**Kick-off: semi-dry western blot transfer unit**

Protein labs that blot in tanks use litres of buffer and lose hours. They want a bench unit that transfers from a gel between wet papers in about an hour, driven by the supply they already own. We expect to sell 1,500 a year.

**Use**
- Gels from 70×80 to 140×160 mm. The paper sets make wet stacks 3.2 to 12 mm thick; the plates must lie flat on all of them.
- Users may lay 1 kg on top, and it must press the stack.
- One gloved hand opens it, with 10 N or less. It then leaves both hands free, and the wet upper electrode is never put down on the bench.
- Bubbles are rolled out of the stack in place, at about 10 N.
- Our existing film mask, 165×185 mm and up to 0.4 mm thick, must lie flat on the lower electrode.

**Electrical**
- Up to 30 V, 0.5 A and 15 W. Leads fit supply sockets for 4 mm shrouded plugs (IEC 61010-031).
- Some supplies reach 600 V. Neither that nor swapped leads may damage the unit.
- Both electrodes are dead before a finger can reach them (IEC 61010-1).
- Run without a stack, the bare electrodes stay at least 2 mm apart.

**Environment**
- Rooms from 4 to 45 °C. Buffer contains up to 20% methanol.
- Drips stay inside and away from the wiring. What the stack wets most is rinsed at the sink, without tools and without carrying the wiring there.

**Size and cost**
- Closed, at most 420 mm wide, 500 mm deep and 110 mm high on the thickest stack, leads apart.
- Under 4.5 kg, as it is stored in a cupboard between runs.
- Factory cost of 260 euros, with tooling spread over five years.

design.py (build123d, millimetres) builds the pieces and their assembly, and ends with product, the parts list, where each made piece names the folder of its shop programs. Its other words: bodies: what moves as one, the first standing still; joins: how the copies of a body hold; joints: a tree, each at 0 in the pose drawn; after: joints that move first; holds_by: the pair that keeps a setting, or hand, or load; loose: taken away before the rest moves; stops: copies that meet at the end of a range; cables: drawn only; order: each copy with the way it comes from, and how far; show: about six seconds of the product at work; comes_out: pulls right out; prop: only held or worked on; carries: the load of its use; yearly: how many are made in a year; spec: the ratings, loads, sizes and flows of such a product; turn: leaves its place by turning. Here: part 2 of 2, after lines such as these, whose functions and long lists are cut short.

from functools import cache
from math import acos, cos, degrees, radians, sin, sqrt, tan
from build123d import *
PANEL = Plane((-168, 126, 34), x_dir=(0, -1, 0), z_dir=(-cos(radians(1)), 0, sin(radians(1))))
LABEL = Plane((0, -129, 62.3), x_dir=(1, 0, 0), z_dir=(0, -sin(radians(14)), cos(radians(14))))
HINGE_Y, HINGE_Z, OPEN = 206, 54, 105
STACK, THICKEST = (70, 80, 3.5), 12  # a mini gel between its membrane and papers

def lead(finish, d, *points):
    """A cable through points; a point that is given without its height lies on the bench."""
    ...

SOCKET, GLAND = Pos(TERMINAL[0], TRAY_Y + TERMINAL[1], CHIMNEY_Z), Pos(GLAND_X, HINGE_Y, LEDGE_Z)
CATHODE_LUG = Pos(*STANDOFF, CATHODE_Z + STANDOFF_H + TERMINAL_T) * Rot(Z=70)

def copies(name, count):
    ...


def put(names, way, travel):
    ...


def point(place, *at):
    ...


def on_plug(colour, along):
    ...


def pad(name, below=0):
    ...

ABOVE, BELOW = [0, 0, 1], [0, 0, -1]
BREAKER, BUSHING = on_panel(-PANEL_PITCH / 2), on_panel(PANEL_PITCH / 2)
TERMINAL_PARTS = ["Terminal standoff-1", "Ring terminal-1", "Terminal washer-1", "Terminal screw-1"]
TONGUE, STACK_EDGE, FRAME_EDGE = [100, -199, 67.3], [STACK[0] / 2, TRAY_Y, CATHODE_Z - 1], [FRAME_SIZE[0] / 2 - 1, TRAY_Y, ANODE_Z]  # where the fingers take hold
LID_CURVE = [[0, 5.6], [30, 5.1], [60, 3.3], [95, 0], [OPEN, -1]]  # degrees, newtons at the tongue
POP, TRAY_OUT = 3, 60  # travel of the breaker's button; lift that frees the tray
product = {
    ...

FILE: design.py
    "cables": [
        lead("#d23c32 rubber", 3.2, on_plug("red", 2), on_plug("red", -8), (-287, 127), (-312, 132, 3), (-341, 124, 5), (-372, 108), (-390, 80), (-399, 22), (-404, -30),
             (-400, -65), (-382, -93), (-357, -116), (-331, -133), (-304, -143), (-273, -146), (-243, -142), (-217, -129), (-202, -110), (-196, -76), (-197, -28), (-200, 27),
             (-204, 66, 7), (-200, 92, 20), (-186, 111, 33), point(BUSHING, 0, 1.7, 7), point(BUSHING, 0, 1.7, 0), point(BUSHING, 0, 1.7, -9),
             (-151, 110, 35), (-148, 80, 33), (-148, -110, 33), (-125, -140, 33), (-72, -146, 32), pad("plus", 7), pad("plus")),
        lead("black rubber", 3.2, on_plug("black", 2), on_plug("black", -8), (-270, 144), (-299, 150), (-327, 141), (-348, 118), (-363, 74), (-379, 27), (-393, 0), (-397, -26),
             (-390, -52), (-368, -78), (-342, -101), (-320, -123), (-298, -137), (-272, -142), (-243, -135), (-220, -121), (-207, -100), (-202, -67), (-209, -22), (-218, 24),
             (-214, 65, 2), (-198, 102, 8), (-184, 115, 25), point(BUSHING, 0, -1.7, 7), point(BUSHING, 0, -1.7, 0), point(BUSHING, 0, -1.7, -9),
             (-152, 110, 31), (-152, 80, 28), (-152, -112, 28), (-127, -147, 28), (-72, -153, 30), pad("minus", 7), pad("minus")),
        lead("#d23c32 rubber", 2, pad("anode"), pad("anode", 7), (-95, -132, 26), (-130, -128, 23), (-142, -105, 22), (-142, 140, 22), (-147, 168, 27),
             point(BREAKER, -26, 0, -17), point(BREAKER, -13, 0, -17)),
        lead("#d23c32 rubber", 2, point(BREAKER, -13, 0, -8), point(BREAKER, -26, 0, -8), (-152, 178, 28), (-130, 174, 22), (-105, 130, 21.5), (-88, 75, 21.5),
             point(SOCKET, -4, 3, -21), point(SOCKET, 0, 0, -19)),
        lead("black rubber", 2.4, pad("cathode"), pad("cathode", 10), (35, -128, 25), (30, -112, 21.5), (-20, 175, 21.5), (-29, 202, 28), point(GLAND, 0, 0, -14),
             point(GLAND, 0, 0, -8), point(GLAND, 0, 0, 11), point(GLAND, 0, -2, 17), point(GLAND, 2, -12, 19), (-30, 183, 65), (-42, 179, 62),
             ("lid", point(CATHODE_LUG, 17, -3, -1.7)), ("lid", point(CATHODE_LUG, 11, 0, -1.7))),
    ],
    "order": [
        {"put": ["Base-1"]},
        put(["Anode socket-1", "Cable gland-1"], ABOVE, 60), put(["Socket nut-1", "Gland nut-1"], BELOW, 60),
        {"group": "anode", "steps": [{"put": ["Anode-1"]}, put(["Anode pin-1"], BELOW, 15), put(["Pin seal-1"], BELOW, 25)]},
        {"group": "tray", "steps": [{"put": ["Tray-1"]}, put(["@anode"], ABOVE, 30), put(["Anode frame-1"], ABOVE, 20), put(copies("Frame screw", 12), ABOVE, 25)]},
        put(["@tray"], ABOVE, TRAY_OUT),
        put(["Blot stack-1"], ABOVE, 40),  # the user lays it in later, with the lid open
        {"group": "cathode", "steps": [{"put": ["Cathode-1"]}, put(TERMINAL_PARTS[:1], BELOW, 15), *[put([name], ABOVE, 15) for name in TERMINAL_PARTS[1:]]]},
        *[{"group": f"clevis {k}", "steps": [{"put": [f"Hinge clevis-{k}"]}, put([f"Hinge screw-{k}"], ABOVE, 20)]} for k in (1, 2)],
        {"group": "lid", "steps": [{"put": ["Lid-1"]}, put(copies("Interlock magnet", 2), BELOW, 30), put(["@cathode"], BELOW, 30), put(copies("Cathode screw", 5), BELOW, 25),
                                   put(copies("Hinge spacer", 2), BELOW, 30), put(["@clevis 1"], BELOW, 40), put(["@clevis 2"], BELOW, 40),
                                   put(["Hinge pin-1"], [1, 0, 0], 90), put(["Hinge pin-2"], [-1, 0, 0], 90)]},
        # The lid is opened to hold the screws while their nuts are tightened
        put(["@lid"], ABOVE, 60), put(copies("Hinge washer", 2), BELOW, 70), put(copies("Hinge nut", 2), BELOW, 70),
        {"put": ["Breaker-1", "Breaker button-1"], "path": [list(PANEL.z_dir * -9), [0, 0, -50]]},
        put(["Breaker nut-1", "Lead bushing-1", "Reset label-1", "Warning label-1"], list(PANEL.z_dir), 40),
        put(["Protection board-1"], BELOW, 50), put(copies("Board screw", 2), BELOW, 55),
        put(["Bottom cover-1"], BELOW, 30), put([*copies("Cover screw", 8), *copies("Foot", 4)], BELOW, 30),
        put(["Label-1"], list(LABEL.z_dir), 50),
        # The plugs come on their leads, which go in with the bushing and are wired before the cover goes on
        put(["Red plug-1", "Plug pin-1"], ABOVE, 20), put(["Black plug-1", "Plug pin-2"], ABOVE, 20),
    ],
    "show": [{"move": {"lid.turn": OPEN}, "seconds": 1.3}, {"move": {"stack": 60}, "seconds": 0.6},
             {"move": {"tray": 45}, "seconds": 0.6}, {"move": {"tray": 0}, "seconds": 0.6}, {"move": {"stack": 0}, "seconds": 0.6},
             {"move": {"lid.turn": 0}, "seconds": 1.4}, {"move": {"lid.slide": THICKEST - STACK[2]}, "seconds": 0.5}, {"move": {"lid.slide": 0}, "seconds": 0.5}],
    "carries": [{"on": ["Lid-1"], "newtons": 10}, {"on": ["Anode-1"], "newtons": 23}],  # a kilogram on the lid, which presses the stack together with the lid's own 13 N
    "spec": {
        "size": [None, 495, 90], "grams": 3740, "volts": 30, "watts": 15, "range_c": [4, 45],
        "mates": [["Plug pin-1", "4 mm plug"]],
        "wetted": ["Anode-1", "Anode pin-1", "Pin seal-1", "Anode socket-1", "Anode frame-1", "Tray-1", "Frame screw-1", "Cathode-1", "Cathode screw-1",
                   "Terminal standoff-1", "Cable gland-1", "Base-1", "Lid-1"],
        "meets": ["water", "ethanol", "transfer buffer with up to 20% methanol"],
        "acts": [
            {"act": "open the lid", "joint": "lid.turn", "from": 0, "to": OPEN, "grip": "Lid-1", "at": TONGUE, "hold": "Base-1",
             "by": [], "curve": LID_CURVE, "source": "worked"},
            {"act": "lay the stack", "joint": "stack", "from": 60, "to": 0, "grip": "Blot stack-1", "at": STACK_EDGE, "hold": "Base-1",
             "by": [], "curve": [[60, -0.2], [0, -0.2]], "source": "worked"},
            {"act": "close the lid", "joint": "lid.turn", "from": OPEN, "to": 0, "grip": "Lid-1", "at": TONGUE, "hold": "Base-1",
             "by": [], "curve": [[angle, -force] for angle, force in LID_CURVE[::-1]], "source": "worked"},
            {"act": "plug in a lead", "mate": "4 mm socket", "from": 0, "to": 19, "grip": "Red plug-1", "at": on_plug("red", 23), "hold": "power supply",
             "by": ["contact spring of the bought plug"], "curve": [[0, 0], [4, 12], [7, 8], [19, 9]], "source": "usual for 4 mm plugs"},
            {"act": "unplug a lead", "mate": "4 mm socket", "from": 19, "to": 0, "grip": "Red plug-1", "at": on_plug("red", 23), "hold": "power supply",
             "by": ["contact spring of the bought plug"], "curve": [[19, 10], [17, 8], [4, 7], [0, 0]], "source": "usual for 4 mm plugs"},
            {"act": "peel the stack off", "joint": "stack", "from": 0, "to": 60, "grip": "Blot stack-1", "at": STACK_EDGE, "hold": "Base-1",
             "by": ["suction"], "curve": [[0, 0.2], [1, 1], [5, 0.2], [60, 0.2]], "source": "worked"},
            {"act": "lift the tray out to rinse it", "joint": "tray", "from": 0, "to": TRAY_OUT, "grip": "Anode frame-1", "at": FRAME_EDGE, "hold": "Base-1",
             "by": ["contact spring of the bought socket"], "curve": [[0, 8], [0.8, 10], [8, 10], [10, 5], [TRAY_OUT, 5]], "source": "worked"},
            {"act": "put the tray back", "joint": "tray", "from": TRAY_OUT, "to": 0, "grip": "Anode frame-1", "at": FRAME_EDGE, "hold": "Base-1",
             "by": ["contact spring of the bought socket"], "curve": [[TRAY_OUT, -5], [10, -5], [8, 3], [6, 0], [0.8, 0], [0, 2]], "source": "worked"},
            {"act": "reset the breaker", "joint": "reset", "from": POP, "to": 0, "grip": "Breaker button-1", "at": point(BREAKER, 0, 0, 5), "hold": "Base-1",
             "by": ["spring and latch of the bought breaker"], "curve": [[POP, 2], [0.5, 6], [0, 4]], "source": "usual for such breakers"},
        ],
    },
}
